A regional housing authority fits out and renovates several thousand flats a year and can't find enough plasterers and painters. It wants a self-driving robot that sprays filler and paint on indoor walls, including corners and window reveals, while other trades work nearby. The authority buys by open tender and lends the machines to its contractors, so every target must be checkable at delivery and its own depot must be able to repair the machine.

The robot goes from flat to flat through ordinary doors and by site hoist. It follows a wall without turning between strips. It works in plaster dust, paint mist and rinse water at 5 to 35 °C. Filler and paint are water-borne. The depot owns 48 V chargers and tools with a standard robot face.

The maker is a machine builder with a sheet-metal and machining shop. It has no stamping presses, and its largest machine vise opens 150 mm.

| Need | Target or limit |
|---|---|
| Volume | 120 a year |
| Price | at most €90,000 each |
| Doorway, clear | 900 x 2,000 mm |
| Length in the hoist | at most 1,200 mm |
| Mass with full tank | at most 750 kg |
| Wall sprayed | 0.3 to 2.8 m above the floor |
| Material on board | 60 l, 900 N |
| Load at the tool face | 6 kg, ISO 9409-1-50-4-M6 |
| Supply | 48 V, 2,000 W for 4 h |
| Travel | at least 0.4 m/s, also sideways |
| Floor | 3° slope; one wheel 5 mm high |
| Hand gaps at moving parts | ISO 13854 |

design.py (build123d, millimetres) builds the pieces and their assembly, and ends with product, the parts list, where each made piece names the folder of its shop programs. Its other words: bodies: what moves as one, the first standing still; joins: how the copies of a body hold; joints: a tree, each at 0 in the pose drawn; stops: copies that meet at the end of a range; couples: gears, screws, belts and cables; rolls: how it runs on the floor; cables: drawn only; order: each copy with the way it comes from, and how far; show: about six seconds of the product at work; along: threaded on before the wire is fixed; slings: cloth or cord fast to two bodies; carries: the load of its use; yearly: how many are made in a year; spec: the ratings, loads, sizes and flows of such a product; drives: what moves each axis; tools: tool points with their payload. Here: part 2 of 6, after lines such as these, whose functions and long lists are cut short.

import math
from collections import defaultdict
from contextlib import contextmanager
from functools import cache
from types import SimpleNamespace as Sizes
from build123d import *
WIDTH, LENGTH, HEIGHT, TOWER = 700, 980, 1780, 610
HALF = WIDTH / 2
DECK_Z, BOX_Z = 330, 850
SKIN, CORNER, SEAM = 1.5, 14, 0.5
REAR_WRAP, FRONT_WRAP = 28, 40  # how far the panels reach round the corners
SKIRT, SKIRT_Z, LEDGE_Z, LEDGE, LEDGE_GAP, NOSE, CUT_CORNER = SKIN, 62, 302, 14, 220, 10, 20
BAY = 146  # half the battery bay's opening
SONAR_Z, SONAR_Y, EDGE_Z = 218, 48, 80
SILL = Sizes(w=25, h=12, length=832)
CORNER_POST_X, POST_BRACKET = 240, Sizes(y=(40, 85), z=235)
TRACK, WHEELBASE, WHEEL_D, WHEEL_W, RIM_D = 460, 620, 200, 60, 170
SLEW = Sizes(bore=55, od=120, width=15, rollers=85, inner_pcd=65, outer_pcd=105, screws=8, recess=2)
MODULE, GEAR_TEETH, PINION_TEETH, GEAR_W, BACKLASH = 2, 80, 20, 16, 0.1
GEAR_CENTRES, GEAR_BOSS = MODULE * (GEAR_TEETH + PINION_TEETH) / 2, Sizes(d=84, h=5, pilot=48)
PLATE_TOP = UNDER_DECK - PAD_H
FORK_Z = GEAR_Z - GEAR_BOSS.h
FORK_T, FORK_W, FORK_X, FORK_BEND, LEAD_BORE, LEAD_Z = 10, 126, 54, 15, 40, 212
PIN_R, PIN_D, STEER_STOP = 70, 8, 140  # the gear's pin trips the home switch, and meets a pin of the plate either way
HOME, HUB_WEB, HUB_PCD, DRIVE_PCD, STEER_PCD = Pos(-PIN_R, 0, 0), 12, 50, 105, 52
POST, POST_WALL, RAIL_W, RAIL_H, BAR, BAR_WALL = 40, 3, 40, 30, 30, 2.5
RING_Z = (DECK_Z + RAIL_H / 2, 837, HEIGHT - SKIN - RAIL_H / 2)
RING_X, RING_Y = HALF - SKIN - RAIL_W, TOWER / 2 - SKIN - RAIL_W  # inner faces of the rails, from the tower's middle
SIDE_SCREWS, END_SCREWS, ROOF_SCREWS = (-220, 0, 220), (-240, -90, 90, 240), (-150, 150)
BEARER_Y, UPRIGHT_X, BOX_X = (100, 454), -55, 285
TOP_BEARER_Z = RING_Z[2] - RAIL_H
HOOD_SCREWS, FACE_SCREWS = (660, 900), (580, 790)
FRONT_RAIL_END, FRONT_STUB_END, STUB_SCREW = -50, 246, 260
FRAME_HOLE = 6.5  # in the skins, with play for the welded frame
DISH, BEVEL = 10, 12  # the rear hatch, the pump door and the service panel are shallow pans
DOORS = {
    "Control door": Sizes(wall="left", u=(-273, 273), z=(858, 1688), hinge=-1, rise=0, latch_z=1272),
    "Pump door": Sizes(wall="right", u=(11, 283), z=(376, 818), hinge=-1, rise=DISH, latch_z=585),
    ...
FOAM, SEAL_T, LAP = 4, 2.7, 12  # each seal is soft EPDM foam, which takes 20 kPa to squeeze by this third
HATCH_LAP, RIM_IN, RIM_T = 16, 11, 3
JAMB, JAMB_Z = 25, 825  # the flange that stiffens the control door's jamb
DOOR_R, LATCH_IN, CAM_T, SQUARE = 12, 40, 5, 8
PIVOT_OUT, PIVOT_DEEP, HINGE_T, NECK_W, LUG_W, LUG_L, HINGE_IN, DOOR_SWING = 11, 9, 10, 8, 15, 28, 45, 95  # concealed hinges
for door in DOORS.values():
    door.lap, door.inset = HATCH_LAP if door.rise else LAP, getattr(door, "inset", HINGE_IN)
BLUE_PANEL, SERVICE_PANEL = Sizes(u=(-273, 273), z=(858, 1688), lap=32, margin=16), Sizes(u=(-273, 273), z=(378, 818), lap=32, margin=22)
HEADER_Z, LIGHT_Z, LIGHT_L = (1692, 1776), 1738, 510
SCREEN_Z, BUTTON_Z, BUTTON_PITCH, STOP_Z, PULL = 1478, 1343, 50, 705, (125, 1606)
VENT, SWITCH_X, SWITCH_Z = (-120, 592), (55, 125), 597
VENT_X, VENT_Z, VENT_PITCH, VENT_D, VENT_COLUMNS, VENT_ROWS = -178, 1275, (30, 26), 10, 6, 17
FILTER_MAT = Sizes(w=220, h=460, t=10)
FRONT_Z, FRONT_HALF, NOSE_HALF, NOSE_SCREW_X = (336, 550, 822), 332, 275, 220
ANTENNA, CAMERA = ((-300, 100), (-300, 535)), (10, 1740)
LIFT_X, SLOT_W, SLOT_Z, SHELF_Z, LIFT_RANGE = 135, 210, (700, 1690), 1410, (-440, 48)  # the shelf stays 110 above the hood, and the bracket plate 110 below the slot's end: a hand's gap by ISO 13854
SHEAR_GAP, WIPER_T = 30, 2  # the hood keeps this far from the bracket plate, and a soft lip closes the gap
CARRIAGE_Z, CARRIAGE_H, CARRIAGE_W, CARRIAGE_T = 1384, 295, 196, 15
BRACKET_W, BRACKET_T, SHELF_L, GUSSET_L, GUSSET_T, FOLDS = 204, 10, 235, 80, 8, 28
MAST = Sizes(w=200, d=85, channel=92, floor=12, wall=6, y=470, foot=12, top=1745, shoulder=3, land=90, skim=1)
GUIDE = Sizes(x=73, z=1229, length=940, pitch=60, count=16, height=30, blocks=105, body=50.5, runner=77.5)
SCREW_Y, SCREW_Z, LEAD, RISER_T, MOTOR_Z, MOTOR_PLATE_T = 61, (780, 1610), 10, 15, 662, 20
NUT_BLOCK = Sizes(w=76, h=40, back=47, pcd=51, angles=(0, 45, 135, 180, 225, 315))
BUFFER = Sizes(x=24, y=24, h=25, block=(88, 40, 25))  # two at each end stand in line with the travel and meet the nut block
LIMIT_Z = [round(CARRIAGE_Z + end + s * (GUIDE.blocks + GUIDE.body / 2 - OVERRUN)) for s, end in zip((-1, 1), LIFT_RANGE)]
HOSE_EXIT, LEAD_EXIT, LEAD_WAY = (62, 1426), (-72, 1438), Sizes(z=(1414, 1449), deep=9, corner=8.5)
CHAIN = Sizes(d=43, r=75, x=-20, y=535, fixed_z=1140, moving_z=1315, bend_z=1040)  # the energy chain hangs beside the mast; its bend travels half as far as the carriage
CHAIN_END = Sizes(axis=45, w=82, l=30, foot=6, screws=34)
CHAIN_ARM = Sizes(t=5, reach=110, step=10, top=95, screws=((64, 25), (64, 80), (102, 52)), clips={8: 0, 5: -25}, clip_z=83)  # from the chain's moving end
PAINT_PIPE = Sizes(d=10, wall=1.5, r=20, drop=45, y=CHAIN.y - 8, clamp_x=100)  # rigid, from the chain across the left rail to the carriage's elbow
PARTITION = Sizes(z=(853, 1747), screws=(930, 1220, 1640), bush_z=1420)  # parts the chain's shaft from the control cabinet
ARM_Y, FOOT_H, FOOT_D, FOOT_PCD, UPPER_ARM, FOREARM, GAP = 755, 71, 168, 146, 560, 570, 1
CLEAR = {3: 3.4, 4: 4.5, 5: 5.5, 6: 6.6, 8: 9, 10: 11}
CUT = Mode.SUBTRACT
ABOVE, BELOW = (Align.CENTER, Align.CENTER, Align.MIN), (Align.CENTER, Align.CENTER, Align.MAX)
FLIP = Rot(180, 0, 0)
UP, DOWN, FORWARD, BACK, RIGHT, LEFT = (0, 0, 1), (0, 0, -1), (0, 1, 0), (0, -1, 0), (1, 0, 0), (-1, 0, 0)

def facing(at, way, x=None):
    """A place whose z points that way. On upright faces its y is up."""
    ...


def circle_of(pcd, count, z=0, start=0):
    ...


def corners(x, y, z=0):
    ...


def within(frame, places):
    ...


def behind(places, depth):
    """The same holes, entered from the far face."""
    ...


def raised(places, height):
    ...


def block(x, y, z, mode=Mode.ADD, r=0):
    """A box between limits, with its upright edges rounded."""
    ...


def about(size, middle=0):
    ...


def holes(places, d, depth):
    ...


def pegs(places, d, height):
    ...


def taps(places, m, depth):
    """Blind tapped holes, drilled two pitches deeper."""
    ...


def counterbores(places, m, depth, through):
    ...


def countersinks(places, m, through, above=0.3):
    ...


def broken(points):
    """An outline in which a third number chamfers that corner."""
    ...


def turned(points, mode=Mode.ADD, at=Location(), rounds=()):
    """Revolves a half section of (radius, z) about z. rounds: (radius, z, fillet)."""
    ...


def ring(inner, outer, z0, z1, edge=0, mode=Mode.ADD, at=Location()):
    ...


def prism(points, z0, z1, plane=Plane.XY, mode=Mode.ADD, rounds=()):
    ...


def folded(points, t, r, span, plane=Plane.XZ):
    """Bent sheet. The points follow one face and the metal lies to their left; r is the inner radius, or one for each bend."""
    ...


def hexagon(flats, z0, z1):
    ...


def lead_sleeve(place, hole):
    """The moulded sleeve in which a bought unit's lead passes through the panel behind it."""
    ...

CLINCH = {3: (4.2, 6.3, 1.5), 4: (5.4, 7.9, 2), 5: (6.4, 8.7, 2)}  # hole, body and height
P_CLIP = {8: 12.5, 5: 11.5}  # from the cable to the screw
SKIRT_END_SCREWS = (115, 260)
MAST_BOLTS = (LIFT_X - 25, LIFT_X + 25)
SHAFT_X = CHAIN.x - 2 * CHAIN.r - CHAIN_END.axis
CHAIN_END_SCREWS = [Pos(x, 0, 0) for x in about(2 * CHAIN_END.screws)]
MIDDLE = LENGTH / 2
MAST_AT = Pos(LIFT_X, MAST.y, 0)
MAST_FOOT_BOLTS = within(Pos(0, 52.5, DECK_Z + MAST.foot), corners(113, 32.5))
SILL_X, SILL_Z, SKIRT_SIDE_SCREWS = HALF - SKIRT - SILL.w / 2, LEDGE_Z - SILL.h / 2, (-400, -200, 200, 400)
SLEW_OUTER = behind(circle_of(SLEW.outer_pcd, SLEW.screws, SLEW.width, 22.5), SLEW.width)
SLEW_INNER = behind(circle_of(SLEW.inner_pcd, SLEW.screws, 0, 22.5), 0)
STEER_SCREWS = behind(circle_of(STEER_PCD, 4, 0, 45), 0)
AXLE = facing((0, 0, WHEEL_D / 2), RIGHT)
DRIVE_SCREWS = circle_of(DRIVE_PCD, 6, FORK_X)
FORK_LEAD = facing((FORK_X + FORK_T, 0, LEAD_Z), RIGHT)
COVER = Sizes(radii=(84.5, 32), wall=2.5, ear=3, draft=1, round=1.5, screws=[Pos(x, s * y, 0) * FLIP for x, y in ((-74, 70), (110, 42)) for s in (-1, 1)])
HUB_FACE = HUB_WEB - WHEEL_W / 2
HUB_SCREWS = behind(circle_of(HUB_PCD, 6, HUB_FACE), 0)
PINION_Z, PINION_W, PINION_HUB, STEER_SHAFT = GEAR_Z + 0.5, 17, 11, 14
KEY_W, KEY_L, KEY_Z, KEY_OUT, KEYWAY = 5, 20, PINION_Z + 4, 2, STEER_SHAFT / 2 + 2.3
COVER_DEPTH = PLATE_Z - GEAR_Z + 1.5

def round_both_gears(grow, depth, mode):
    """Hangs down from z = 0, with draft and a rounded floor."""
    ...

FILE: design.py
def gear_cover_room(mode):
    round_both_gears(0, COVER_DEPTH, mode)
    ring(0, GEAR_BOSS.d + 1, -COVER_DEPTH - COVER.wall, -COVER_DEPTH, mode=mode)


@cache
def make_gear_cover():
    """Keeps the grease in and the tyre's grit out. Its rim lies at z = 0, and its floor runs close round the gear's boss."""
    with BuildPart() as cover:
        round_both_gears(COVER.wall, COVER_DEPTH + COVER.wall, Mode.ADD)
        with BuildSketch() as ears:
            for p in COVER.screws:
                SlotCenterPoint((p.position.X * 0.85, p.position.Y * 0.85), (p.position.X, p.position.Y), 14)
        extrude(ears.sketch, amount=COVER.ear, dir=DOWN)
        gear_cover_room(CUT)
        holes(raised(COVER.screws, COVER.ear), CLEAR[4], COVER.ear)
    return cover.part


@cache
def make_slewing_outer_ring():
    with BuildPart() as part:
        ring(SLEW.rollers + 0.2, SLEW.od, 0, SLEW.width, 0.6)
        counterbores(SLEW_OUTER, 5, 5.4, SLEW.width)
    return part.part


@cache
def make_slewing_inner_ring():
    with BuildPart() as part:
        ring(SLEW.bore, SLEW.rollers, 0, SLEW.width, 0.6)
        holes(SLEW_INNER, 5, SLEW.width)
    return part.part


def teeth(count, width):
    """Involute spur teeth of 20 degrees, one of them on +x."""
    pitch = MODULE * count / 2
    base, root, tip = pitch * math.cos(math.radians(20)), pitch - 1.25 * MODULE, pitch + MODULE
    involute = lambda r: math.sqrt(max(r * r / base ** 2 - 1, 0)) - math.acos(min(base / r, 1))
    half = lambda r: (math.pi * MODULE / 2 - BACKLASH) / (2 * pitch) + involute(pitch) - involute(r)
    low = max(base, root)
    with BuildSketch() as outline:
        with BuildLine():
            for k in range(count):
                at = lambda r, side, k=k: (r * math.cos(a := 2 * math.pi * k / count + side * half(r)), r * math.sin(a))
                for side in (-1, 1):
                    ThreePointArc(at(low, side), at((low + tip) / 2, side), at(tip, side))
                    if low > root:
                        Line(at(root, side), at(low, side))
                Line(at(tip, -1), at(tip, 1))
                Line(at(root, 1), at(root, -1, k + 1))
        make_face()
    extrude(outline.sketch, amount=width, dir=UP)


def gear_section():
    """A spigot above centres it in the slewing ring, and one below centres the fork."""
    top, r, boss, pilot = GEAR_W + 3, MODULE * (GEAR_TEETH + 2) / 2, GEAR_BOSS.d / 2, GEAR_BOSS.pilot / 2 - 0.02
    return [(LEAD_BORE / 2, -GEAR_BOSS.h - 4, 1), (pilot, -GEAR_BOSS.h - 4, 0.8), (pilot, -GEAR_BOSS.h), (boss, -GEAR_BOSS.h, 0.5), (boss, 0), (r, 0), (r, GEAR_W), (38, GEAR_W), (38, top),
            (SLEW.bore / 2 - 0.02, top), (SLEW.bore / 2 - 0.02, top + 5, 0.8), (LEAD_BORE / 2, top + 5, 1)]


@cache
def make_steering_gear():
    with BuildPart() as gear:
        teeth(GEAR_TEETH, GEAR_W)
        ring(0, GEAR_BOSS.d + 2, -GEAR_BOSS.h - 4, GEAR_W + 8)
        turned([(r + 1 if r > 60 else r, *rest) for r, *rest in gear_section()], Mode.INTERSECT)
        holes(raised(SLEW_INNER, GEAR_BOSS.h), CLEAR[5], GEAR_BOSS.h + GEAR_W + 3)
        holes([HOME * Pos(0, 0, GEAR_W)], PIN_D, GEAR_W)  # H7
    return gear.part


def pinion_section():
    r, top = MODULE * (PINION_TEETH + 2) / 2, PINION_W + PINION_HUB
    return [(STEER_SHAFT / 2 + 0.01, 0, 0.5), (r, 0), (r, PINION_W), (16, PINION_W), (16, top, 0.5), (STEER_SHAFT / 2 + 0.01, top, 0.5)]


PINION_SCREW = facing((16, 0, PINION_W + 5), RIGHT)


@cache
def make_steering_pinion():
    with BuildPart() as pinion:
        teeth(PINION_TEETH, PINION_W)
        ring(0, 32, PINION_W, PINION_W + PINION_HUB)
        turned([(r + 1 if r > 20 else r, *rest) for r, *rest in pinion_section()], Mode.INTERSECT)
        block((0, KEYWAY), about(KEY_W), (0, PINION_W + PINION_HUB), CUT)  # DIN 6885
        holes([PINION_SCREW], 4, 8)
    return pinion.part


@cache
def make_steering_motor():
    """Gearbox, motor and encoder. The mounting face lies at z = 0."""
    with BuildPart() as motor:
        turned([(7.1, -3), (19.99, -3, 0.5), (19.99, 0), (30, 0, 1), (30, 55), (0, 55), (0, 20), (7.1, 20)])
        block(about(60), about(60), (55, 150), r=8)
        ring(0, 54, 150, 172, 3)
        block((-12, 12), (-8, 24), (168, 190), r=3)  # angled plug
        holes(STEER_SCREWS, 5, 10)
    return motor.part


@cache
def make_steering_shaft():
    with BuildPart() as shaft:
        ring(0, STEER_SHAFT, PINION_Z - PLATE_TOP, 19.9, 0.5)
        block((STEER_SHAFT / 2 + KEY_OUT - KEY_W, STEER_SHAFT), about(KEY_W), (KEY_Z - PLATE_TOP, KEY_Z + KEY_L - PLATE_TOP), CUT)
    return shaft.part


@cache
def make_pinion_key():
    with BuildPart() as key:
        with BuildSketch(Plane.YZ):
            SlotOverall(KEY_L, KEY_W, rotation=90)
        extrude(amount=-KEY_W)
    return key.part


@cache
def make_set_screw():
    with BuildPart() as screw:
        turned([(0, -6), (2, -6, 0.6), (2, 0, 0.3), (1.1, 0), (1.1, -2), (0, -2)])
    return screw.part


@cache
def make_home_switch():
    with BuildPart() as switch:
        ring(0, 8, -22, 18, 0.5)
    return switch.part


@cache
def make_fork():
    out, axle = FORK_X + FORK_T, WHEEL_D / 2
    with BuildPart() as fork:
        folded([(out, axle), (out, FORK_Z), (-48, FORK_Z)], FORK_T, FORK_BEND, about(FORK_W))
        ring(0, FORK_W, FORK_X, out, at=AXLE)
        holes([Pos(0, 0, FORK_Z)], GEAR_BOSS.pilot, FORK_T)
        holes(circle_of(SLEW.inner_pcd, SLEW.screws, FORK_Z, 22.5), CLEAR[5], FORK_T)
        holes([AXLE * Pos(0, 0, out)], 90.4, FORK_T)
        holes([FORK_LEAD], 20, FORK_T)
        holes(within(AXLE, raised(DRIVE_SCREWS, FORK_T)), CLEAR[6], FORK_T)
    return fork.part


@cache
def make_wheel_drive():
    """Gearbox, flange, flat motor, brake and encoder, along the axle."""
    with BuildPart() as drive:
        turned([(32.1, HUB_FACE + 6), (45, HUB_FACE + 6, 2), (45, FORK_X - 10), (59, FORK_X - 10), (59, FORK_X), (45, FORK_X), (45, FORK_X + 12, 1), (42, FORK_X + 12),
                (42, 104, 1), (36, 104), (36, 118, 3), (0, 118), (0, 10), (32.1, 10)])
        block(about(22), (28, 42), (102, 117))  # plug
        holes(DRIVE_SCREWS, 6, 10)
    return drive.part


@cache
def make_wheel_drive_output():
    with BuildPart() as output:
        ring(0, 64, HUB_FACE, 9.9, 0.5)
        holes(HUB_SCREWS, 6, 12)
    return output.part


@cache
def make_wheel_hub():
    r, side = RIM_D / 2 - 0.03, WHEEL_W / 2
    with BuildPart() as hub:
        turned([(10, -side, 0.5), (r, -side, 1), (r, side, 1), (r - 9, side, 1), (r - 9, HUB_FACE + 3, 2), (32.02, HUB_FACE + 3, 0.5), (32.02, HUB_FACE), (10, HUB_FACE)])
        holes(raised(HUB_SCREWS, HUB_WEB), CLEAR[6], HUB_WEB)
    return hub.part


@cache
def make_tyre():
    r, side = WHEEL_D / 2, WHEEL_W / 2
    with BuildPart() as tyre:
        turned([(RIM_D / 2, -side), (r, -side), (r, side), (RIM_D / 2, side)], rounds=[(r, -side, 6), (r, side, 6)])
    return tyre.part


# ---------------------------------------------------------------- skins. On each wall x runs along it, y is the height and z points out

BOX_MIDDLE = (TOWER + LENGTH) / 2
WALL = {"rear": facing((0, 0, 0), BACK), "front": facing((0, TOWER, 0), FORWARD), "face": facing((0, LENGTH, 0), FORWARD),
        "right": facing((HALF, TOWER / 2, 0), RIGHT), "left": facing((-HALF, TOWER / 2, 0), LEFT),
        "box right": facing((HALF, BOX_MIDDLE, 0), RIGHT), "box left": facing((-HALF, BOX_MIDDLE, 0), LEFT),
        "base right": facing((HALF, MIDDLE, 0), RIGHT), "base left": facing((-HALF, MIDDLE, 0), LEFT)}
PANEL_Z = (DECK_Z, HEIGHT - SKIN)
PANEL_HOLE = 22.3  # IEC 60947-5-1
FAN_PITCH = 105
FAN_SCREWS = corners(FAN_PITCH / 2, FAN_PITCH / 2)
CAMERA_SCREWS = [Pos(x, -15, 0) for x in (-14, 14)]
LATCH_SCREWS = [Pos(0, y, 0) for y in (-32, 32)]
SCREEN_SCREWS = corners(94, 56)
PULL_SCREWS = [Pos(0, y, 0) for y in (-36, 36)]
BUTTONS = [Pos(k * BUTTON_PITCH, BUTTON_Z, 0) for k in range(-2, 3)]
NOSE_FEET, NOSE_NUTS = ([Pos(x, z, 0) for x in about(2 * NOSE_SCREW_X)] for z in (RING_Z[0], FRONT_Z[1] - 9))
LIGHT_LEAD, CAMERA_LEAD, EDGE_LEAD, ANTENNA_LEAD = Pos(120, 0, 0), Pos(0, -15, 0), Pos(-290, 0, 0), Pos(23, 0, 0)


def pattern(along, heights):
    return [Pos(u, z, 0) for u in along for z in heights]


def cover_screws(cover):
    low, high = inset(cover.z, cover.margin)
    return pattern(inset(cover.u, cover.margin), (low, sum(cover.z) / 2, high))


def inset(span, by):
    return span[0] + by, span[1] - by


def opening(door):
    block(inset(door.u, door.lap), inset(door.z, door.lap), (-SKIN, 0), CUT, 6)


def perforation(x):
    """Staggered vent holes."""
    across, up = VENT_PITCH
    return [Pos(x + (c - (VENT_COLUMNS - 1 + r % 2) / 2) * across, VENT_Z + (r - VENT_ROWS // 2) * up, 0) for r in range(VENT_ROWS) for c in range(VENT_COLUMNS + r % 2)]


def make_rear_panel():
    with BuildPart() as panel:
        folded([(HALF, -REAR_WRAP), (HALF, 0), (-HALF, 0), (-HALF, -REAR_WRAP)], SKIN, CORNER - SKIN, PANEL_Z)
        opening(DOORS["Rear hatch"])
        opening(DOORS["Filling door"])
        holes(perforation(VENT_X), VENT_D, SKIN)
        holes(pattern(END_SCREWS, RING_Z), FRAME_HOLE, SKIN)
        holes(within(Pos(*CAMERA), CAMERA_SCREWS), CLEAR[4], SKIN)
        holes([Pos(*CAMERA) * CAMERA_LEAD], 10, SKIN)
    return panel.part


def side_panel(front):
    """front: the way along the wall in which the robot's front lies."""
    line = [(front * TOWER / 2, -FRONT_WRAP), (front * TOWER / 2, 0), (front * (REAR_WRAP + SEAM - TOWER / 2), 0)]
    folded(line[::front], SKIN, CORNER - SKIN, PANEL_Z)
    holes(pattern(SIDE_SCREWS, RING_Z), FRAME_HOLE, SKIN)
    holes([Pos(0, LIGHT_Z, 0) * LIGHT_LEAD], 8, SKIN)


def make_right_panel():
    with BuildPart() as panel:
        side_panel(1)
        opening(DOORS["Pump door"])
        opening(BLUE_PANEL)
        holes(cover_screws(BLUE_PANEL), CLINCH[5][0], SKIN)
    return panel.part


def make_left_panel():
    with BuildPart() as panel:
        side_panel(-1)
        edge = TOWER / 2 - REAR_WRAP - SEAM
        block((edge - 6, edge), (JAMB_Z - 3, PANEL_Z[1]), (-SKIN, 0), CUT)
        folded([(edge, -JAMB), (edge, 0), (edge - 6, 0)], SKIN, SKIN, (JAMB_Z, PANEL_Z[1]))
        opening(DOORS["Control door"])
        opening(SERVICE_PANEL)
        holes(cover_screws(SERVICE_PANEL), CLINCH[5][0], SKIN)
    return panel.part


FRONT_SCREWS = pattern(END_SCREWS, RING_Z[2:]) + pattern((*END_SCREWS[2:], -STUB_SCREW), RING_Z[1:2])


def make_front_panel():
    x, low, slot = HALF - FRONT_WRAP - SEAM, RING_Z[1] - RAIL_H / 2, about(SLOT_W, -LIFT_X)
    notch, tongue = BOX_X - BAR / 2 - 2, SLOT_Z[0] - 30
    with BuildPart() as panel:
        prism([(-x, BOX_Z - 1), (-notch, BOX_Z - 1), (-notch, tongue), (slot[1] + 28, tongue), (slot[1] + 28, low), (notch, low), (notch, BOX_Z - 1), (x, BOX_Z - 1),
               (x, PANEL_Z[1]), (-x, PANEL_Z[1])], -SKIN, 0)
        block(slot, SLOT_Z, (-SKIN, 0), CUT, 1)
        holes(perforation(-VENT_X), VENT_D, SKIN)
        holes(FRONT_SCREWS, FRAME_HOLE, SKIN)
    return panel.part


def make_bellows_bracket():
    """Its shelf lies at y = 0, level with the slot's end."""
    with BuildPart() as bracket:
        folded([(-22, -SKIN), (0, -SKIN), (0, -24)][::-1], SKIN, SKIN, about(SLOT_W), Plane.YZ)
    return bracket.part


ROOF_HOLES = [*(Pos(i * (RING_X + RAIL_W / 2), TOWER / 2 + u, 0) for i in (-1, 1) for u in ROOF_SCREWS), *(Pos(x, TOWER / 2 + k * (RING_Y + RAIL_W / 2), 0) for k in (-1, 1) for x in ROOF_SCREWS)]
ANTENNAS = [Pos(x, y, 0) * Rot(0, 0, math.copysign(50, TOWER / 2 - y)) for x, y in ANTENNA]


def make_roof():
    with BuildPart() as roof:
        block(about(WIDTH), (0, TOWER), (-SKIN, 0), r=CORNER)
        holes(ROOF_HOLES, FRAME_HOLE, SKIN)
        holes([at * ANTENNA_LEAD for at in ANTENNAS], 8, SKIN)
    return roof.part


def mirrored(door):
    return Sizes(**{**vars(door), "u": (-door.u[1], -door.u[0]), "hinge": -door.hinge})


HOOD_HOLES = [Pos(i * BOX_X, y, BOX_Z) for i in (-1, 1) for y in HOOD_SCREWS]
HOOD_LINE = [(HALF, DECK_Z), (HALF, BOX_Z), (-HALF, BOX_Z), (-HALF, DECK_Z)]


def make_hood():
    door = DOORS["Box door"]
    with BuildPart() as hood:
        folded(HOOD_LINE, SKIN, CORNER - SKIN, (TOWER + 2, LENGTH - SKIN))
        with BuildSketch(Plane.YZ):
            with Locations((BOX_MIDDLE + sum(door.u) / 2, sum(door.z) / 2)):
                RectangleRounded(door.u[1] - door.u[0] - 2 * LAP, door.z[1] - door.z[0] - 2 * LAP, 6)
            with Locations((BOX_MIDDLE, STOP_Z)):
                Circle(PANEL_HOLE / 2)
        extrude(amount=WIDTH, both=True, mode=CUT)
        block(about(BRACKET_W + 2 * SHEAR_GAP, LIFT_X), about(2 * SHEAR_GAP, TOWER + 2), (BOX_Z - SKIN, BOX_Z), CUT, 8)
        holes(HOOD_HOLES, FRAME_HOLE, SKIN)
    return hood.part


def make_wiper():
    """Stuck under the hood's notch; a finger folds it away."""
    with BuildPart() as lip:
        block(about(BRACKET_W + 2 * SHEAR_GAP), (0, SHEAR_GAP + 15), (-WIPER_T, 0))
    return lip.part


FACE_HOLES = pattern((-BOX_X, BOX_X), FACE_SCREWS)
CORNER_LIGHT_X = (NOSE_HALF + FRONT_HALF) / 2
CORNER_STRIPS = pattern(about(2 * CORNER_LIGHT_X + 9), [sum(FRONT_Z[:2]) / 2])


def make_box_face():
    with BuildPart() as face:
        prism(HOOD_LINE, -SKIN, 0, rounds=[(x, BOX_Z, CORNER) for x in (-HALF, HALF)])
        block(about(500), (FRONT_Z[1] + 30, FRONT_Z[2] - 30), (-SKIN, 0), CUT, 20)
        holes(FACE_HOLES + NOSE_FEET, FRAME_HOLE, SKIN)
        holes(NOSE_NUTS, CLINCH[5][0], SKIN)
        holes(CORNER_STRIPS, 8, SKIN)
    return face.part


def make_upper_front():
    with BuildPart() as plate:
        block(about(2 * FRONT_HALF), (FRONT_Z[1] + 2, FRONT_Z[2]), (0, SKIN), r=6)
        holes(raised(FACE_HOLES, SKIN), FRAME_HOLE, SKIN)
    return plate.part


def make_lower_front():
    low, high, lip, rise = *FRONT_Z[:2], 19, 15
    with BuildPart() as plate:
        folded([(low, 0), (low + lip, 0), (low + lip + rise, rise), (high - lip - rise, rise), (high - lip, 0), (high, 0)], SKIN, SKIN, about(2 * NOSE_HALF), Plane.YZ)
        holes(raised(NOSE_FEET + NOSE_NUTS, SKIN), FRAME_HOLE, SKIN)
    return plate.part


def corner_light_section():
    """A wedge that is open at the back; +x is the outer side."""
    x = (FRONT_HALF - NOSE_HALF) / 2 - 2
    return [(-x, 0), (-x + 8, 0), (-x + 8, 2), (-x + 2, 2), (-x + 2, 14.5), (x - 3, 2.9), (x - 3, 0), (x, 0), (x, 4.5), (-x, 17)]


@cache
def make_corner_light():
    with BuildPart() as light:
        prism(corner_light_section(), *about(FRONT_Z[1] - FRONT_Z[0]))
    return light.part


def light_bar_section():
    return [(-12, 0), (-6.5, 0), (-6.5, 4.5), (6.5, 4.5), (6.5, 0), (12, 0), (12, 4.5), (10, 6.5), (-10, 6.5), (-12, 4.5)]


@cache
def make_light_bar():
    with BuildPart() as bar:
        prism(light_bar_section(), *about(LIGHT_L))
    return bar.part


@cache
def make_led_strip(length, lead=0):
    with BuildPart() as strip:
        block(about(length), about(8), (0, 0.6))
        with Locations((0, 0, 0.6)), GridLocations(length / 8, 1, 8, 1):
            Box(5, 5, 1.4, align=ABOVE)
        lead_sleeve(Pos(lead, 0, 0), 8)
    return strip.part


@cache
def make_light_header():
    with BuildPart() as header:
        block(BLUE_PANEL.u, HEADER_Z, (0, SKIN), r=6)
        holes(raised(pattern(SIDE_SCREWS, RING_Z[2:]), SKIN), FRAME_HOLE, SKIN)
        holes([Pos(0, LIGHT_Z, SKIN) * LIGHT_LEAD], 8, SKIN)
    return header.part


def make_blue_panel():
    with BuildPart() as panel:
        block(BLUE_PANEL.u, BLUE_PANEL.z, (0, SKIN), r=DOOR_R)
        holes(raised(cover_screws(BLUE_PANEL), SKIN), CLEAR[5], SKIN)
        block(about(62, PULL[0]), about(56, PULL[1]), (0, SKIN), CUT, 4)
        holes(within(Pos(*PULL, SKIN), PULL_SCREWS), CLEAR[4], SKIN)
    return panel.part


def pan(w, h, depth=DISH):
    """Four bevelled edges round a floor whose inner face lies at z = 0."""
    low = 0.3 - depth
    for size, span, plane in ((w, h, Plane.XZ), (h, w, Plane.YZ)):
        edge = size / 2
        folded([(edge, low), (edge - BEVEL + 3, SKIN), (BEVEL - 3 - edge, SKIN), (-edge, low)], SKIN, SKIN, about(span - 2 * BEVEL), plane)


SPACER = Sizes(bore=5.1, shank=7.2, d=12)  # clinched into the service panel at each screw
SERVICE_AT = Pos(0, sum(SERVICE_PANEL.z) / 2, DISH)


def make_service_panel():
    with BuildPart() as panel:
        pan(*door_size(SERVICE_PANEL), DISH - 1)
        holes(within(on_door(SERVICE_PANEL, 0, 0), cover_screws(SERVICE_PANEL)), SPACER.shank, SKIN)
    return panel.part


@cache
def make_clinch_spacer():
    with BuildPart() as spacer:
        ring(SPACER.bore, SPACER.d, 0, DISH)
        ring(SPACER.bore, SPACER.shank, DISH, DISH + SKIN - 0.1)
    return spacer.part


def make_flush_pull():
    with BuildPart() as pull:
        block(about(86), about(88), (0, 6), r=6)
        block(about(61), about(55), (-18, 0), r=4)
        block(about(56), about(50), (-16, 6), CUT, 3)
        holes(behind(PULL_SCREWS, 0), 4, 5.2)
    return pull.part


# Doors are drawn about their middle, with the inner face at z = 0.

def door_size(door):
    return door.u[1] - door.u[0], door.z[1] - door.z[0]


def on_door(door, u, z):
    return Pos(u - sum(door.u) / 2, z - sum(door.z) / 2, SKIN)


def latch_place(door):
    return Pos(-door.hinge * (door_size(door)[0] / 2 - door.lap - LATCH_IN), door.latch_z - sum(door.z) / 2, SKIN)


def latch_holes(door):
    holes([latch_place(door)], 20.3, SKIN)
    holes(within(latch_place(door), LATCH_SCREWS), CLEAR[4], SKIN)


def door_leaf(door):
    block(*map(about, door_size(door)), (0, SKIN), r=DOOR_R)
    latch_holes(door)


def make_control_door():
    door = DOORS["Control door"]
    with BuildPart() as leaf:
        door_leaf(door)
        screen = on_door(door, 0, SCREEN_Z)
        block(about(172), about(122, screen.position.Y), (0, SKIN), CUT, 2)
        holes(within(screen, SCREEN_SCREWS), CLEAR[4], SKIN)
        holes(within(on_door(door, 0, 0), BUTTONS), PANEL_HOLE, SKIN)
    return leaf.part


def plain_door(name):
    with BuildPart() as leaf:
        door_leaf(DOORS[name])
    return leaf.part


def make_pump_door():
    door = DOORS["Pump door"]
    with BuildPart() as leaf:
        pan(*door_size(door))
        latch_holes(door)
    return leaf.part


def make_filling_door():
    return plain_door("Filling door")


@cache
def make_box_door():
    return plain_door("Box door")


@cache
def make_battery_door():
    return plain_door("Battery door")


def make_rear_hatch():
    door = DOORS["Rear hatch"]
    with BuildPart() as hatch:
        pan(*door_size(door))
        latch_holes(door)
        holes([on_door(door, *VENT)], 116, SKIN)
        holes(within(on_door(door, *VENT), FAN_SCREWS), CLEAR[4], SKIN)
        holes([on_door(door, x, SWITCH_Z) for x in SWITCH_X], PANEL_HOLE, SKIN)
    return hatch.part


@cache
def make_rim(name):
    """Half of the rim behind a dished door that presses on its seal."""
    door = DOORS[name]
    x, y = (size / 2 - RIM_IN for size in door_size(door))
    with BuildPart() as rim:
        folded([(x, RIM_T - y), (x, y), (-x, y)], RIM_T, RIM_T, (-door.rise, 0), Plane.XY)
    return rim.part


@cache
def make_seal(name):
    """Foam between a door and its wall, drawn unsqueezed."""
    door = DOORS[name]
    w, h = door_size(door)
    edge = door.lap - 10
    with BuildPart() as seal:
        block(about(w - 2 * edge), about(h - 2 * edge), (0, FOAM), r=DOOR_R - 2)
        block(about(w - 2 * door.lap), about(h - 2 * door.lap), (0, FOAM), CUT, 6)
    return seal.part


@cache
def make_filter_mat():
    with BuildPart() as mat:
        block(about(FILTER_MAT.w), about(FILTER_MAT.h), (0, FILTER_MAT.t), r=10)
    return mat.part


@cache
def make_door_rib():
    with BuildPart() as rib:
        folded([(-18, 0), (0, 0), (0, 18)], SKIN, SKIN, about(720))
    return rib.part


@cache
def make_hinge_arm(name):
    """A swan neck about the pivot: +x is toward the door's middle and +y out of the wall. Its stem stops the door at the opening's edge."""
    door = DOORS[name]
    edge, face = PIVOT_OUT + door.lap, PIVOT_DEEP + SEAL_T + door.rise
    inner = math.ceil(math.hypot(edge, PIVOT_DEEP + FOAM))
    outer, stem = inner + NECK_W, round(PIVOT_DEEP - SKIN - 0.15 - edge * math.tan(math.radians(DOOR_SWING - 90)), 1)
    with BuildPart() as arm:
        with BuildSketch():
            Circle(outer)
            Circle(inner, mode=CUT)
            Polygon((-stem, -outer - 1), (outer + 1, -outer - 1), (outer + 1, 0), (-stem, 0), align=None, mode=Mode.INTERSECT)
            Polygon((-stem, -inner - 1), (stem, -inner - 1), (stem, 0), (-stem, 0), align=None)
            Polygon((inner, 0), (outer, 0), (outer, face - 8), (outer + 12, face - 8), (outer + 12, face), (inner, face), align=None)
            Circle(7)
            Circle(3.05, mode=CUT)
        extrude(amount=HINGE_T / 2, both=True)
    return arm.part

@cache
def make_hinge_lug():
    """Square bar, welded along its +y face."""
    with BuildPart() as lug:
        block(about(LUG_W), about(LUG_W), (-LUG_L, 0))
        taps([Pos()], 5, 12)
    return lug.part


PIN_L = 12


@cache
def make_hinge_pin():
    """ISO 7379"""
    with BuildPart() as pin:
        turned([(0, -9.5), (2.5, -9.5, 0.5), (2.5, 0), (3, 0), (3, PIN_L), (5, PIN_L), (5, PIN_L + 4.5, 0.4), (0, PIN_L + 4.5)])
        with BuildSketch(Plane.XY.offset(PIN_L + 4.5)):
            RegularPolygon(1.5, 6, major_radius=False)
        extrude(amount=-2.4, mode=CUT)
    return pin.part


def latch_grip(rise):
    """From the door's face to the back of the wall."""
    return 2 * SKIN + SEAL_T + rise


@cache
def make_latch_housing(rise):
    with BuildPart() as latch:
        block(about(28), about(92), (0, 6), r=8)
        chamfer(latch.edges().group_by(Axis.Z)[-1], 1.5)
        ring(0, 20, 0.5 - latch_grip(rise), 0)
        Hole(7.05)
        holes([Pos(0, 0, 6)], 17.2, 3)
        holes(behind(LATCH_SCREWS, 0), 4, 5.2)
    return latch.part


def spindle_end(rise):
    return behind([Pos()], latch_grip(rise) + CAM_T - 0.3)


@cache
def make_latch_spindle(rise):
    grip = latch_grip(rise)
    with BuildPart() as spindle:
        turned([(0, -grip), (7, -grip), (7, 3.1), (8.5, 3.1), (8.5, 6, 0.5), (0, 6)])
        ring(0, 12, 6, 9)
        block(about(14), about(76), (8, 18), r=6)  # T-handle
        chamfer(spindle.edges().group_by(Axis.Z)[-1], 1.5)
        block(about(SQUARE), about(SQUARE), (0.3 - CAM_T - grip, -grip), r=0.5)
        holes(spindle_end(rise), 5, 10)
    return spindle.part


CAM_W, CAM_REACH = 22, LATCH_IN + 9
CAM_RAMP = Sizes(start=30, drop=2.5, angle=20)  # draws the door onto its seal


def cam_blank():
    with BuildPart() as cam:
        block((-CAM_W / 2, CAM_REACH), about(CAM_W), (-CAM_T, 0), r=5)
        block(about(SQUARE + 0.2), about(SQUARE + 0.2), (-CAM_T, 0), CUT)
    return cam.part


@cache
def make_latch_cam():
    """+x is toward the wall that it reaches behind."""
    edge, run = CAM_W / 2, CAM_RAMP.drop / math.tan(math.radians(CAM_RAMP.angle))
    with BuildPart() as cam:
        add(cam_blank())
        for s in (-1, 1):
            prism([(s * edge, 0), (s * edge, -CAM_RAMP.drop), (s * (edge - run), 0)], CAM_RAMP.start, CAM_REACH, Plane.YZ, CUT)
    return cam.part


# Skirt: the rear one, in the robot's coordinates

SKIRT_SCREWS = [*(facing((x, -NOSE, z), BACK) for x in (-CORNER_POST_X, CORNER_POST_X) for z in SKIRT_END_SCREWS),
                *(facing((i * HALF, MIDDLE + u, SILL_Z), (i, 0, 0)) for i in (-1, 1) for u in SKIRT_SIDE_SCREWS[:2])]
EDGE_AT = facing((0, -NOSE, EDGE_Z), BACK)
SONARS = [facing((0, -NOSE, SONAR_Z), BACK), *(facing((i * HALF, SONAR_Y, SONAR_Z), (i, 0, 0)) for i in (-1, 1))]


@cache
def make_skirt():
    x, cheek = HALF - CUT_CORNER, CUT_CORNER - NOSE
    notch = x - 8
    with BuildPart() as skirt:
        folded([(-HALF, MIDDLE - BAY), (-HALF, cheek), (-x, -NOSE), (x, -NOSE), (HALF, cheek), (HALF, MIDDLE - BAY)], SKIRT, SKIRT, (SKIRT_Z, LEDGE_Z), Plane.XY)
        block(about(2 * notch), (-NOSE, 0), (LEDGE_Z - 6, LEDGE_Z), CUT)
        for s in (-1, 1):
            folded([(LEDGE - NOSE, LEDGE_Z), (-NOSE, LEDGE_Z), (-NOSE, LEDGE_Z - 6)], SKIRT, SKIRT, (s * LEDGE_GAP / 2, s * (notch - 3)), Plane.YZ)
        holes(SKIRT_SCREWS, FRAME_HOLE, SKIRT)
        holes(SONARS, 18.3, SKIRT)
        holes([EDGE_AT * EDGE_LEAD], 8, SKIRT)
    return skirt.part


@cache
def make_bay_lintel():
    with BuildPart() as strip:
        block(about(2 * BAY - 2 * SEAM), about(SILL.h, SILL_Z), (-SKIRT, 0))
    return strip.part


@cache
def make_safety_edge():
    with BuildPart() as edge:
        prism([(-10, 0), (10, 0), (10, 12), (-10, 12)], *about(630), Plane.YZ, rounds=[(y, 12, 6) for y in (-10, 10)])
        lead_sleeve(EDGE_LEAD, 8)
    return edge.part


@cache
def make_sonar():
    with BuildPart() as sonar:
        turned([(0, -22), (9, -22, 0.8), (9, 0), (12, 0), (12, 2.5, 1), (8, 2.5), (8, 1.5), (0, 1.5)])
    return sonar.part


# Controls, with the panel's face at z = 0

def control_stem():
    turned([(0, -13), (11, -13, 0.8), (11, 0), (14.75, 0), (14.75, 9, 1.5), (0, 9)])


@cache
def make_stop_button():
    with BuildPart() as button:
        control_stem()
        turned([(0, 9), (11, 9), (11, 20), (20, 22), (20, 36), (0, 36)], rounds=[(20, 36, 8)])
    return button.part


STOP_COLLAR = Sizes(d=60, h=22, wall=2)


@cache
def make_stop_collar():
    """Clamped under the bezel of each side's stop button; it takes the knocks of door frames."""
    r, t = STOP_COLLAR.d / 2, STOP_COLLAR.wall
    with BuildPart() as collar:
        turned([(PANEL_HOLE / 2, 0), (r, 0), (r - 1, STOP_COLLAR.h, 0.5), (r - 1 - t, STOP_COLLAR.h), (r - 2 - t, t), (PANEL_HOLE / 2, t)])
    return collar.part


@cache
def make_push_button():
    with BuildPart() as button:
        control_stem()
        ring(0, 22.5, 8, 12, 1)
    return button.part


@cache
def make_selector():
    with BuildPart() as switch:
        control_stem()
        block(about(7), about(26), (9, 24), r=3)
    return switch.part


def make_isolator():
    with BuildPart() as switch:
        control_stem()
        block(about(64), about(64), (0, 5), r=5)
        ring(0, 44, 4, 16, 1)
        block(about(10), about(50), (16, 32), r=4)
    return switch.part


@cache
def make_contact_block(size=30):
    """Screws onto the stem from behind; its face lies at z = 0."""
    with BuildPart() as contacts:
        ring(0, 29, -13, 0)
        block(about(size), about(size + 10), (-44, -13), r=2)
        holes([Pos(0, 0, 0)], 22, 12.5)
    return contacts.part


def make_screen():
    with BuildPart() as screen:
        block(about(204), about(132), (0, 7), r=6)
        block(about(156), about(88), (6, 7), CUT)
        block(about(171), about(121), (-32, 0), r=2)
        holes(behind(SCREEN_SCREWS, 0), 4, 5.5)
    return screen.part


def make_screen_glass():
    with BuildPart() as glass:
        block(about(155.8), about(87.8), (6, 6.8))
    return glass.part


def make_vent_grille():
    with BuildPart() as grille:
        block(about(148), about(148), (0, 10), r=5)
        with Locations((0, 0, 0)), GridLocations(23, 15, 4, 7):
            Box(19, 9, 10, align=ABOVE, mode=CUT)
        holes(behind(FAN_SCREWS, 0), 4, 9.3)
    return grille.part


def make_fan():
    with BuildPart() as fan:
        block(about(120), about(120), (0, 25), r=6)
        ring(42, 115.6, 0, 25, mode=CUT)
        with Locations((0, 0, 1.5)), PolarLocations(39.5, 4):
            Box(40, 4, 3, mode=Mode.ADD)
        with Locations(*[p * Rot(40, 0, 0) for p in circle_of(72, 7, 14)]):
            Box(36, 24, 1.5)
        holes(raised(FAN_SCREWS, 25), 4.3, 25)
    return fan.part


GUARD_T = 1.6


def make_fan_guard():
    with BuildPart() as guard:
        for a in (45, 135):
            with Locations(Rot(0, 0, a)):
                Box(FAN_PITCH * math.sqrt(2), GUARD_T, GUARD_T, align=ABOVE)
        for d in range(18, 120, 16):
            ring(d, d + 2 * GUARD_T, 0, GUARD_T)
        pegs(FAN_SCREWS, 9, GUARD_T)
        holes(raised(FAN_SCREWS, GUARD_T), CLEAR[4], GUARD_T)
    return guard.part


def make_camera():
    with BuildPart() as camera:
        block(about(50), (-35, 25), (0, 34), r=8)
        turned([(0, 25), (21, 25), (21, 60), (0, 60)], at=Pos(0, 0, 22) * Rot(-90, 0, 0), rounds=[(21, 60, 12)])
        ring(12, 26, 34, 40, 1, at=Pos(0, -6, 0))
        holes(behind(CAMERA_SCREWS, 0), 4, 8)
        lead_sleeve(CAMERA_LEAD, 10)
    return camera.part


@cache
def make_antenna():
    with BuildPart() as puck:
        turned([(0, 0), (33, 0), (33, 16), (0, 16)], rounds=[(33, 16, 6)])
        lead_sleeve(ANTENNA_LEAD, 8)
    return puck.part


# ---------------------------------------------------------------- lift: origin on the floor under the middle of the mast's back

MAST_Z = DECK_Z + MAST.foot
CARRIAGE_Y = MAST.d + GUIDE.height
SCREW_AT = Pos(0, SCREW_Y, 0)
SUPPORT_Z = (SCREW_Z[0] - 17.5, SCREW_Z[1] + 13)
SUPPORT_SCREWS = [Pos(x, 0, 0) for x in (-35, 35)]
FIXED_L, FIXED_SCREWS = 35, corners(35, 9.5)  # BK20: four holes on 70 x 19; the BF20 has two on its middle line
MAST_END_SCREWS = [Pos(i * GUIDE.x, y, 0) * FLIP for i in (-1, 1) for y in (MAST.floor / 2, MAST.d - MAST.floor / 2)]
GUIDE_SCREWS = [Pos((k - (GUIDE.count - 1) / 2) * GUIDE.pitch, 0, 0) for k in range(GUIDE.count)]
GUIDES = [facing((i * GUIDE.x, MAST.d, GUIDE.z), FORWARD, UP) for i in (-1, 1)]
BLOCKS = [facing((i * GUIDE.x, MAST.d, CARRIAGE_Z + k * GUIDE.blocks), FORWARD, UP) for i in (-1, 1) for k in (-1, 1)]
BLOCK_SCREWS = corners(18, 16, GUIDE.height)
SUPPORTS = [facing((0, MAST.floor, z), FORWARD) for z in SUPPORT_Z]
SUPPORT_TAPS = within(SUPPORTS[0], FIXED_SCREWS) + within(SUPPORTS[1], SUPPORT_SCREWS)
STOP_FACES = [CARRIAGE_Z + end + s * (NUT_BLOCK.h / 2 + BUFFER.h) for s, end in zip((-1, 1), LIFT_RANGE)]
STOP_BLOCKS = [facing((0, MAST.floor, z + s * BUFFER.block[1] / 2), FORWARD) * Rot(0, 0, 90 + 90 * s) for s, z in zip((-1, 1), STOP_FACES)]
BUFFER_SEATS = [facing((x, BUFFER.block[1] / 2, BUFFER.y - MAST.floor), FORWARD) for x in about(2 * BUFFER.x)]
RAIL_SEATS = [(-GUIDE.x - 10, -GUIDE.x + 12), about(24, GUIDE.x)]  # the left rail is set against its outer shoulder, and the other follows the carriage
LIMITS = [facing((-MAST.w / 2, MAST.d - 20, z), LEFT) for z in LIMIT_Z]
LIMIT_SCREWS = [Pos(0, y, 0) for y in (-12, 12)]
MOTOR_PLATE_SCREWS = [facing((x, 0, MOTOR_Z + MOTOR_PLATE_T / 2), BACK) for x in (-16, 16)]
LIFT_MOTOR_SCREWS = circle_of(90, 4, 0, 45)
NUT_SCREWS = [Rot(0, 0, a) * Pos(NUT_BLOCK.pcd / 2, 0, 0) * FLIP for a in NUT_BLOCK.angles]
CARRIAGE_AT = facing((0, CARRIAGE_Y + CARRIAGE_T, CARRIAGE_Z), FORWARD)
NUT_BLOCK_SCREWS = corners(24, 10)
BRACKET_SCREWS = pattern((-40, 40), (-120, -50, 125))
HOSE_PORT, LEAD_PORT = (Pos(-x, z - CARRIAGE_Z, 0) for x, z in (HOSE_EXIT, LEAD_EXIT))
BULKHEAD_HOLE, BULKHEAD_L = 16.5, 32
ELBOW_PORT = Pos(23.5, 0, -13)
CARRIAGE = MAST_AT * CARRIAGE_AT
HOSE_ELBOW = CARRIAGE * HOSE_PORT * Pos(0, 0, LEAD_WAY.deep - CARRIAGE_T)
MOVING_END, FIXED_END = facing((CHAIN.x, CHAIN.y + CHAIN_END.axis, CHAIN.moving_z), BACK), facing((SHAFT_X, CHAIN.y, CHAIN.fixed_z), RIGHT)
CHAIN_ARM_SCREWS, CHAIN_ARM_CLIPS = [Pos(x, y, 0) for x, y in CHAIN_ARM.screws], {d: Pos(x, CHAIN_ARM.clip_z, 0) for d, x in CHAIN_ARM.clips.items()}
PIPE_CLAMP_AT, PIPE_CLAMP_SCREW = facing((PAINT_PIPE.clamp_x, HOSE_ELBOW.position.Y, HOSE_EXIT[1]), BACK), Pos(0, 11, 24.5)
FOOT_SCREWS, FOOT_DOWELS = circle_of(FOOT_PCD, 4, 0, 45), circle_of(FOOT_PCD, 2)
ARM_OUT = ARM_Y - TOWER


def mast_section():
    """The outline as extruded, and its two voids."""
    x, c, f, w, top = MAST.w / 2, MAST.channel / 2, MAST.floor, MAST.wall, MAST.d + MAST.shoulder
    outline = broken([(-x, 0, 2), (x, 0, 2), (x, top, 2), (c, top, 1), (c, f + MAST.skim), (-c, f + MAST.skim), (-c, top, 1), (-x, top, 2)])
    return outline, [broken([(i * (c + w), f, 3), (i * (x - w), f, 3), (i * (x - w), MAST.d - f, 3), (i * (c + w), MAST.d - f, 3)]) for i in (-1, 1)]


def make_mast():
    outline, voids = mast_section()
    with BuildPart() as mast:
        prism(outline, MAST_Z, MAST.top)
        for void in voids:
            prism(void, MAST_Z, MAST.top, mode=CUT)
        for seat in RAIL_SEATS:  # both seats and the land of the screw's supports are milled in one set-up
            block(seat, (MAST.d, MAST.d + MAST.shoulder), (MAST_Z, MAST.top), CUT)
        block(about(MAST.land), (MAST.floor, MAST.floor + MAST.skim), (MAST_Z, MAST.top), CUT)
        holes([at * p for at in GUIDES for p in GUIDE_SCREWS], 5, MAST.floor)
        holes(SUPPORT_TAPS + [at * p for at in STOP_BLOCKS for p in SUPPORT_SCREWS], 8, MAST.floor)
        holes([facing((x - LIFT_X, 0, z), BACK) for x in MAST_BOLTS for z in (RING_Z[1], TOP_BEARER_Z)], 8, MAST.floor)
        countersinks(MOTOR_PLATE_SCREWS, 6, MAST.floor)
        holes([at * p for at in LIMITS for p in LIMIT_SCREWS], 4, MAST.wall)
        taps(within(Pos(0, 0, MAST_Z), MAST_END_SCREWS), 6, 16)
    return mast.part


MAST_SHIM = MAST.y - BEARER_Y[1] - BAR / 2


@cache
def make_mast_shim():
    """One leaf of the pack that takes up the gap to a bearer, so that the screws don't bend the mast."""
    with BuildPart() as shim:
        block(about(90), about(BAR), (0, MAST_SHIM), r=3)
        holes([Pos(x - LIFT_X, 0, MAST_SHIM) for x in MAST_BOLTS], CLEAR[8], MAST_SHIM)
    return shim.part


@cache
def make_stop_block():
    """Its buffers stand on the +y edge."""
    w, h, t = BUFFER.block
    with BuildPart() as stop:
        block(about(w), about(h), (0, t))
        holes(raised(SUPPORT_SCREWS, t), CLEAR[8], t)
        taps(BUFFER_SEATS, 6, 11)
    return stop.part


def make_mast_foot():
    with BuildPart() as foot:
        block(about(250), (-4, 100), (0, MAST.foot), r=6)
        holes(within(Pos(0, 0, -DECK_Z), MAST_FOOT_BOLTS), CLEAR[10], MAST.foot)
        countersinks(MAST_END_SCREWS, 6, MAST.foot)
    return foot.part


def guide_section(play):
    """Profile rail 20, grown by the play."""
    w, n, h = 10 + play, 7.3 + play, 17.5
    side = [(w, -play), (w, 7.9), (n, 10.2), (n, 11.9), (w, 14), (w, 16.6 + play), (w - 0.9, h + play)]
    return side + [(-y, z) for y, z in side[::-1]]


@cache
def make_guide_rail():
    with BuildPart() as rail:
        prism(guide_section(0), *about(GUIDE.length), Plane.YZ)
        holes(raised(GUIDE_SCREWS, 17.5), 6, 17.5)
        holes(raised(GUIDE_SCREWS, 17.5), 9.5, 8.5)
    return rail.part


@cache
def make_guide_block():
    with BuildPart() as runner:
        block(about(GUIDE.body), about(44), (4.6, GUIDE.height))
        block(about(GUIDE.runner), about(42.6), (4.6, 28.7))
        prism(guide_section(0.05), *about(80), Plane.YZ, CUT)
        holes(BLOCK_SCREWS, 5, 6)
    return runner.part


def make_ball_screw():
    low, high = SCREW_Z
    with BuildPart() as screw:
        turned([(0, low - 78), (8.5, low - 78, 0.5), (8.5, low - 53), (10, low - 53, 0.5), (10, low), (12.5, low, 0.8), (12.5, high, 0.8), (10, high), (10, high + 24, 0.5), (0, high + 24)])
    return screw.part


def make_ball_nut():
    with BuildPart() as nut:
        ring(0, 62, -12, 0)
        block(about(62), about(48), (-12, 0), Mode.INTERSECT)
        turned([(0, 0), (19.99, 0), (19.99, 73, 0.8), (0, 73)])
        holes(raised(NUT_SCREWS, 12), CLEAR[6], 12)
        Hole(12.6)
    return nut.part


SUPPORT_AXIS = facing((0, 0, SCREW_Y - MAST.floor - RISER_T), FORWARD)


@cache
def make_screw_support(length):
    """BK20 and BF20: the foot lies at z = 0 and the screw runs along y."""
    with BuildPart() as support:
        prism([(-44, 0), (44, 0), (44, 42), (26, 42), (26, 60), (-26, 60), (-26, 42), (-44, 42)], *about(length), Plane.XZ)
        ring(0, 30.1, *about(length), mode=CUT, at=SUPPORT_AXIS)
        ring(0, 42.1, *about(length - 10), mode=CUT, at=SUPPORT_AXIS)
        holes(raised(FIXED_SCREWS if length == FIXED_L else SUPPORT_SCREWS, 42), CLEAR[8], 42)
    return support.part


@cache
def make_support_race(length):
    with BuildPart() as race:
        ring(20, 30, *about(length), at=SUPPORT_AXIS)
        ring(20, 42, *about(length - 10.1), at=SUPPORT_AXIS)
    return race.part


def riser(length, screws):
    with BuildPart() as part:
        block(about(88), about(length), (0, RISER_T), r=3)
        holes(raised(screws, RISER_T), CLEAR[8], RISER_T)
    return part.part


def make_support_riser():
    return riser(30, SUPPORT_SCREWS)


def make_fixed_riser():
    return riser(FIXED_L, FIXED_SCREWS)


def make_lock_nut():
    with BuildPart() as nut:
        hexagon(30, 0, 11)
        Hole(10)
    return nut.part


def make_coupling():
    with BuildPart() as coupling:
        turned([(9.5, 0), (20, 0, 1), (20, 17), (19, 17), (19, 30), (20, 30), (20, 47, 1), (8.5, 47), (8.5, 22), (9.5, 22)])
    return coupling.part


def make_motor_plate():
    """The screw's axis is the origin."""
    with BuildPart() as plate:
        block(about(88), (MAST.floor - SCREW_Y, 43), (0, MOTOR_PLATE_T), r=3)
        holes([Pos(0, 0, MOTOR_PLATE_T)], 70, MOTOR_PLATE_T)  # pilot of an 80 mm servo, H7
        holes(raised(LIFT_MOTOR_SCREWS, MOTOR_PLATE_T), CLEAR[6], MOTOR_PLATE_T)
        taps(raised(within(Pos(0, -SCREW_Y, -MOTOR_Z), MOTOR_PLATE_SCREWS), -MAST.floor), 6, 10)
    return plate.part


def make_lift_motor():
    with BuildPart() as motor:
        block(about(80), about(80), (-130, 0), r=9)
        ring(0, 69.98, -1, 3, 0.5)
        ring(0, 72, -162, -126, 3)
        block(about(30), (38, 54), (-120, -90), r=3)  # plugs
        holes([Pos(0, 0, 3)], 19.2, 33)
        holes(LIFT_MOTOR_SCREWS, 6, 12)
    return motor.part


def make_lift_motor_shaft():
    with BuildPart() as shaft:
        ring(0, 19, -29.9, 38, 0.5)
    return shaft.part


def make_nut_block():
    """Its underside lies at z = 0, on the screw's axis."""
    front = CARRIAGE_Y - SCREW_Y
    with BuildPart() as part:
        block(about(NUT_BLOCK.w), (-NUT_BLOCK.back, front), (0, NUT_BLOCK.h), r=3)
        ring(0, 40, 0, NUT_BLOCK.h, mode=CUT)  # H7
        taps(NUT_SCREWS, 6, 15)
        taps(within(facing((0, front, NUT_BLOCK.h / 2), FORWARD), NUT_BLOCK_SCREWS), 8, 16)
    return part.part


CARRIAGE_SCREWS = [CARRIAGE_AT.inverse() * at * p * Pos(0, 0, CARRIAGE_T) for at in BLOCKS for p in BLOCK_SCREWS]


def carriage_blank():
    with BuildPart() as blank:
        block(about(CARRIAGE_W), about(CARRIAGE_H), (-CARRIAGE_T, 0), r=3)
    return blank.part


def make_carriage():
    with BuildPart() as plate:
        add(carriage_blank())
        counterbores(CARRIAGE_SCREWS, 5, 6, CARRIAGE_T)
        counterbores(NUT_BLOCK_SCREWS, 8, 8.5, CARRIAGE_T)
        holes(BRACKET_SCREWS, 8, CARRIAGE_T)
        block((-HOSE_EXIT[0] - 16, CARRIAGE_W / 2 + 20), [z - CARRIAGE_Z for z in LEAD_WAY.z], (-CARRIAGE_T, LEAD_WAY.deep - CARRIAGE_T), CUT, LEAD_WAY.corner)  # hose and lead cross the rail here
        holes([HOSE_PORT], BULKHEAD_HOLE, CARRIAGE_T)
        holes([LEAD_PORT], 20, CARRIAGE_T)
        holes(within(CARRIAGE.inverse() * MOVING_END, raised(CHAIN_ARM_SCREWS, -CHAIN_ARM.t)), 5, CARRIAGE_T)
        holes([CARRIAGE.inverse() * PIPE_CLAMP_AT * Pos(0, PIPE_CLAMP_SCREW.position.Y, 0)], 5, CARRIAGE_T)
    return plate.part


def make_chain_arm():
    """Screwed to the carriage's back. It carries the chain's moving end, at the origin, and the clips of both leads."""
    x, low = CHAIN_END.w / 2, -CHAIN_END.l / 2
    with BuildPart() as arm:
        prism([(-x, low, 3), (x, low, 3), (x, CHAIN_ARM.step), (CHAIN_ARM.reach, CHAIN_ARM.step, 3), (CHAIN_ARM.reach, CHAIN_ARM.top, 3), (-x, CHAIN_ARM.top, 3)], -CHAIN_ARM.t, 0, rounds=[(x, CHAIN_ARM.step, 5)])
        holes(CHAIN_ARM_SCREWS, CLEAR[5], CHAIN_ARM.t)
        holes(CHAIN_END_SCREWS + [at * Pos(P_CLIP[d], 0, 0) for d, at in CHAIN_ARM_CLIPS.items()], 5, CHAIN_ARM.t)
    return arm.part


@cache
def make_chain_end():
    """Holds the chain's last link, and ties off what runs in it. The chain runs along y."""
    at = facing((0, 0, CHAIN_END.axis), FORWARD)
    with BuildPart() as end:
        block(about(CHAIN_END.w), about(CHAIN_END.l), (0, CHAIN_END.foot), r=4)
        block(about(30), about(CHAIN_END.l), (0, CHAIN_END.axis - CHAIN.d / 2 - 0.5))
        ring(CHAIN.d, CHAIN.d + 12, *about(CHAIN_END.l), at=at)
        holes(raised(CHAIN_END_SCREWS, CHAIN_END.foot), CLEAR[5], CHAIN_END.foot)
    return end.part


def paint_pipe_corners():
    """From the elbow's port: along the carriage, back at 45 degrees, and down over the chain."""
    port = (HOSE_ELBOW * ELBOW_PORT).position
    x, y = CHAIN.x - port.X, PAINT_PIPE.y - port.Y
    return [(0, 0, 0), (x - y, 0, 0), (x, y, 0), (x, y, -PAINT_PIPE.drop)]


def make_paint_pipe():
    with BuildPart() as pipe:
        with BuildLine() as path:
            FilletPolyline(*paint_pipe_corners(), radius=PAINT_PIPE.r)
        with BuildSketch(Plane.YZ):
            Circle(PAINT_PIPE.d / 2)
            Circle(PAINT_PIPE.d / 2 - PAINT_PIPE.wall, mode=CUT)
        sweep(path=path.wire())
    return pipe.part


def make_pipe_clamp():
    height = -2 * ELBOW_PORT.position.Z
    with BuildPart() as clamp:
        block(about(30), (-9.5, 18.5), (0, height), r=2)
        holes([facing((15, 0, height / 2), RIGHT)], PAINT_PIPE.d, 30)
        block(about(30), (0, 18.5), about(1, height / 2), CUT)
        counterbores([Pos(0, PIPE_CLAMP_SCREW.position.Y, height)], 5, height - PIPE_CLAMP_SCREW.position.Z, height)
    return clamp.part


PARTITION_Y = BEARER_Y[1] + BAR / 2 + SKIN
PARTITION_SCREWS = [facing((UPRIGHT_X, PARTITION_Y, z), FORWARD) for z in PARTITION.screws]
PARTITION_BUSH = facing((CHAIN.x - 2 * CHAIN.r, PARTITION_Y, PARTITION.bush_z), FORWARD)


def make_partition():
    """Runs from the backplate's edge round the chain to the front wall, and is cut back for the filter mat there."""
    front = TOWER - SKIN - SEAM
    with BuildPart() as wall:
        folded([(UPRIGHT_X + BAR / 2, PARTITION_Y), (SHAFT_X, PARTITION_Y), (SHAFT_X, front)], SKIN, SKIN, PARTITION.z, Plane.XY)
        block((SHAFT_X - SKIN, SHAFT_X), (front - FILTER_MAT.t, front), about(FILTER_MAT.h + 2, VENT_Z), CUT)
        holes(PARTITION_SCREWS + within(FIXED_END, CHAIN_END_SCREWS), FRAME_HOLE, SKIN)
        holes([PARTITION_BUSH], 36, SKIN)
    return wall.part


def make_bracket_plate():
    with BuildPart() as plate:
        block(about(BRACKET_W), about(CARRIAGE_H), (0, BRACKET_T), r=3)
        countersinks(raised(BRACKET_SCREWS, BRACKET_T), 8, BRACKET_T)
        holes(raised([HOSE_PORT], BRACKET_T), 29, BRACKET_T)  # room for the elbow's nut
        holes(raised([LEAD_PORT], BRACKET_T), 20, BRACKET_T)
    return plate.part
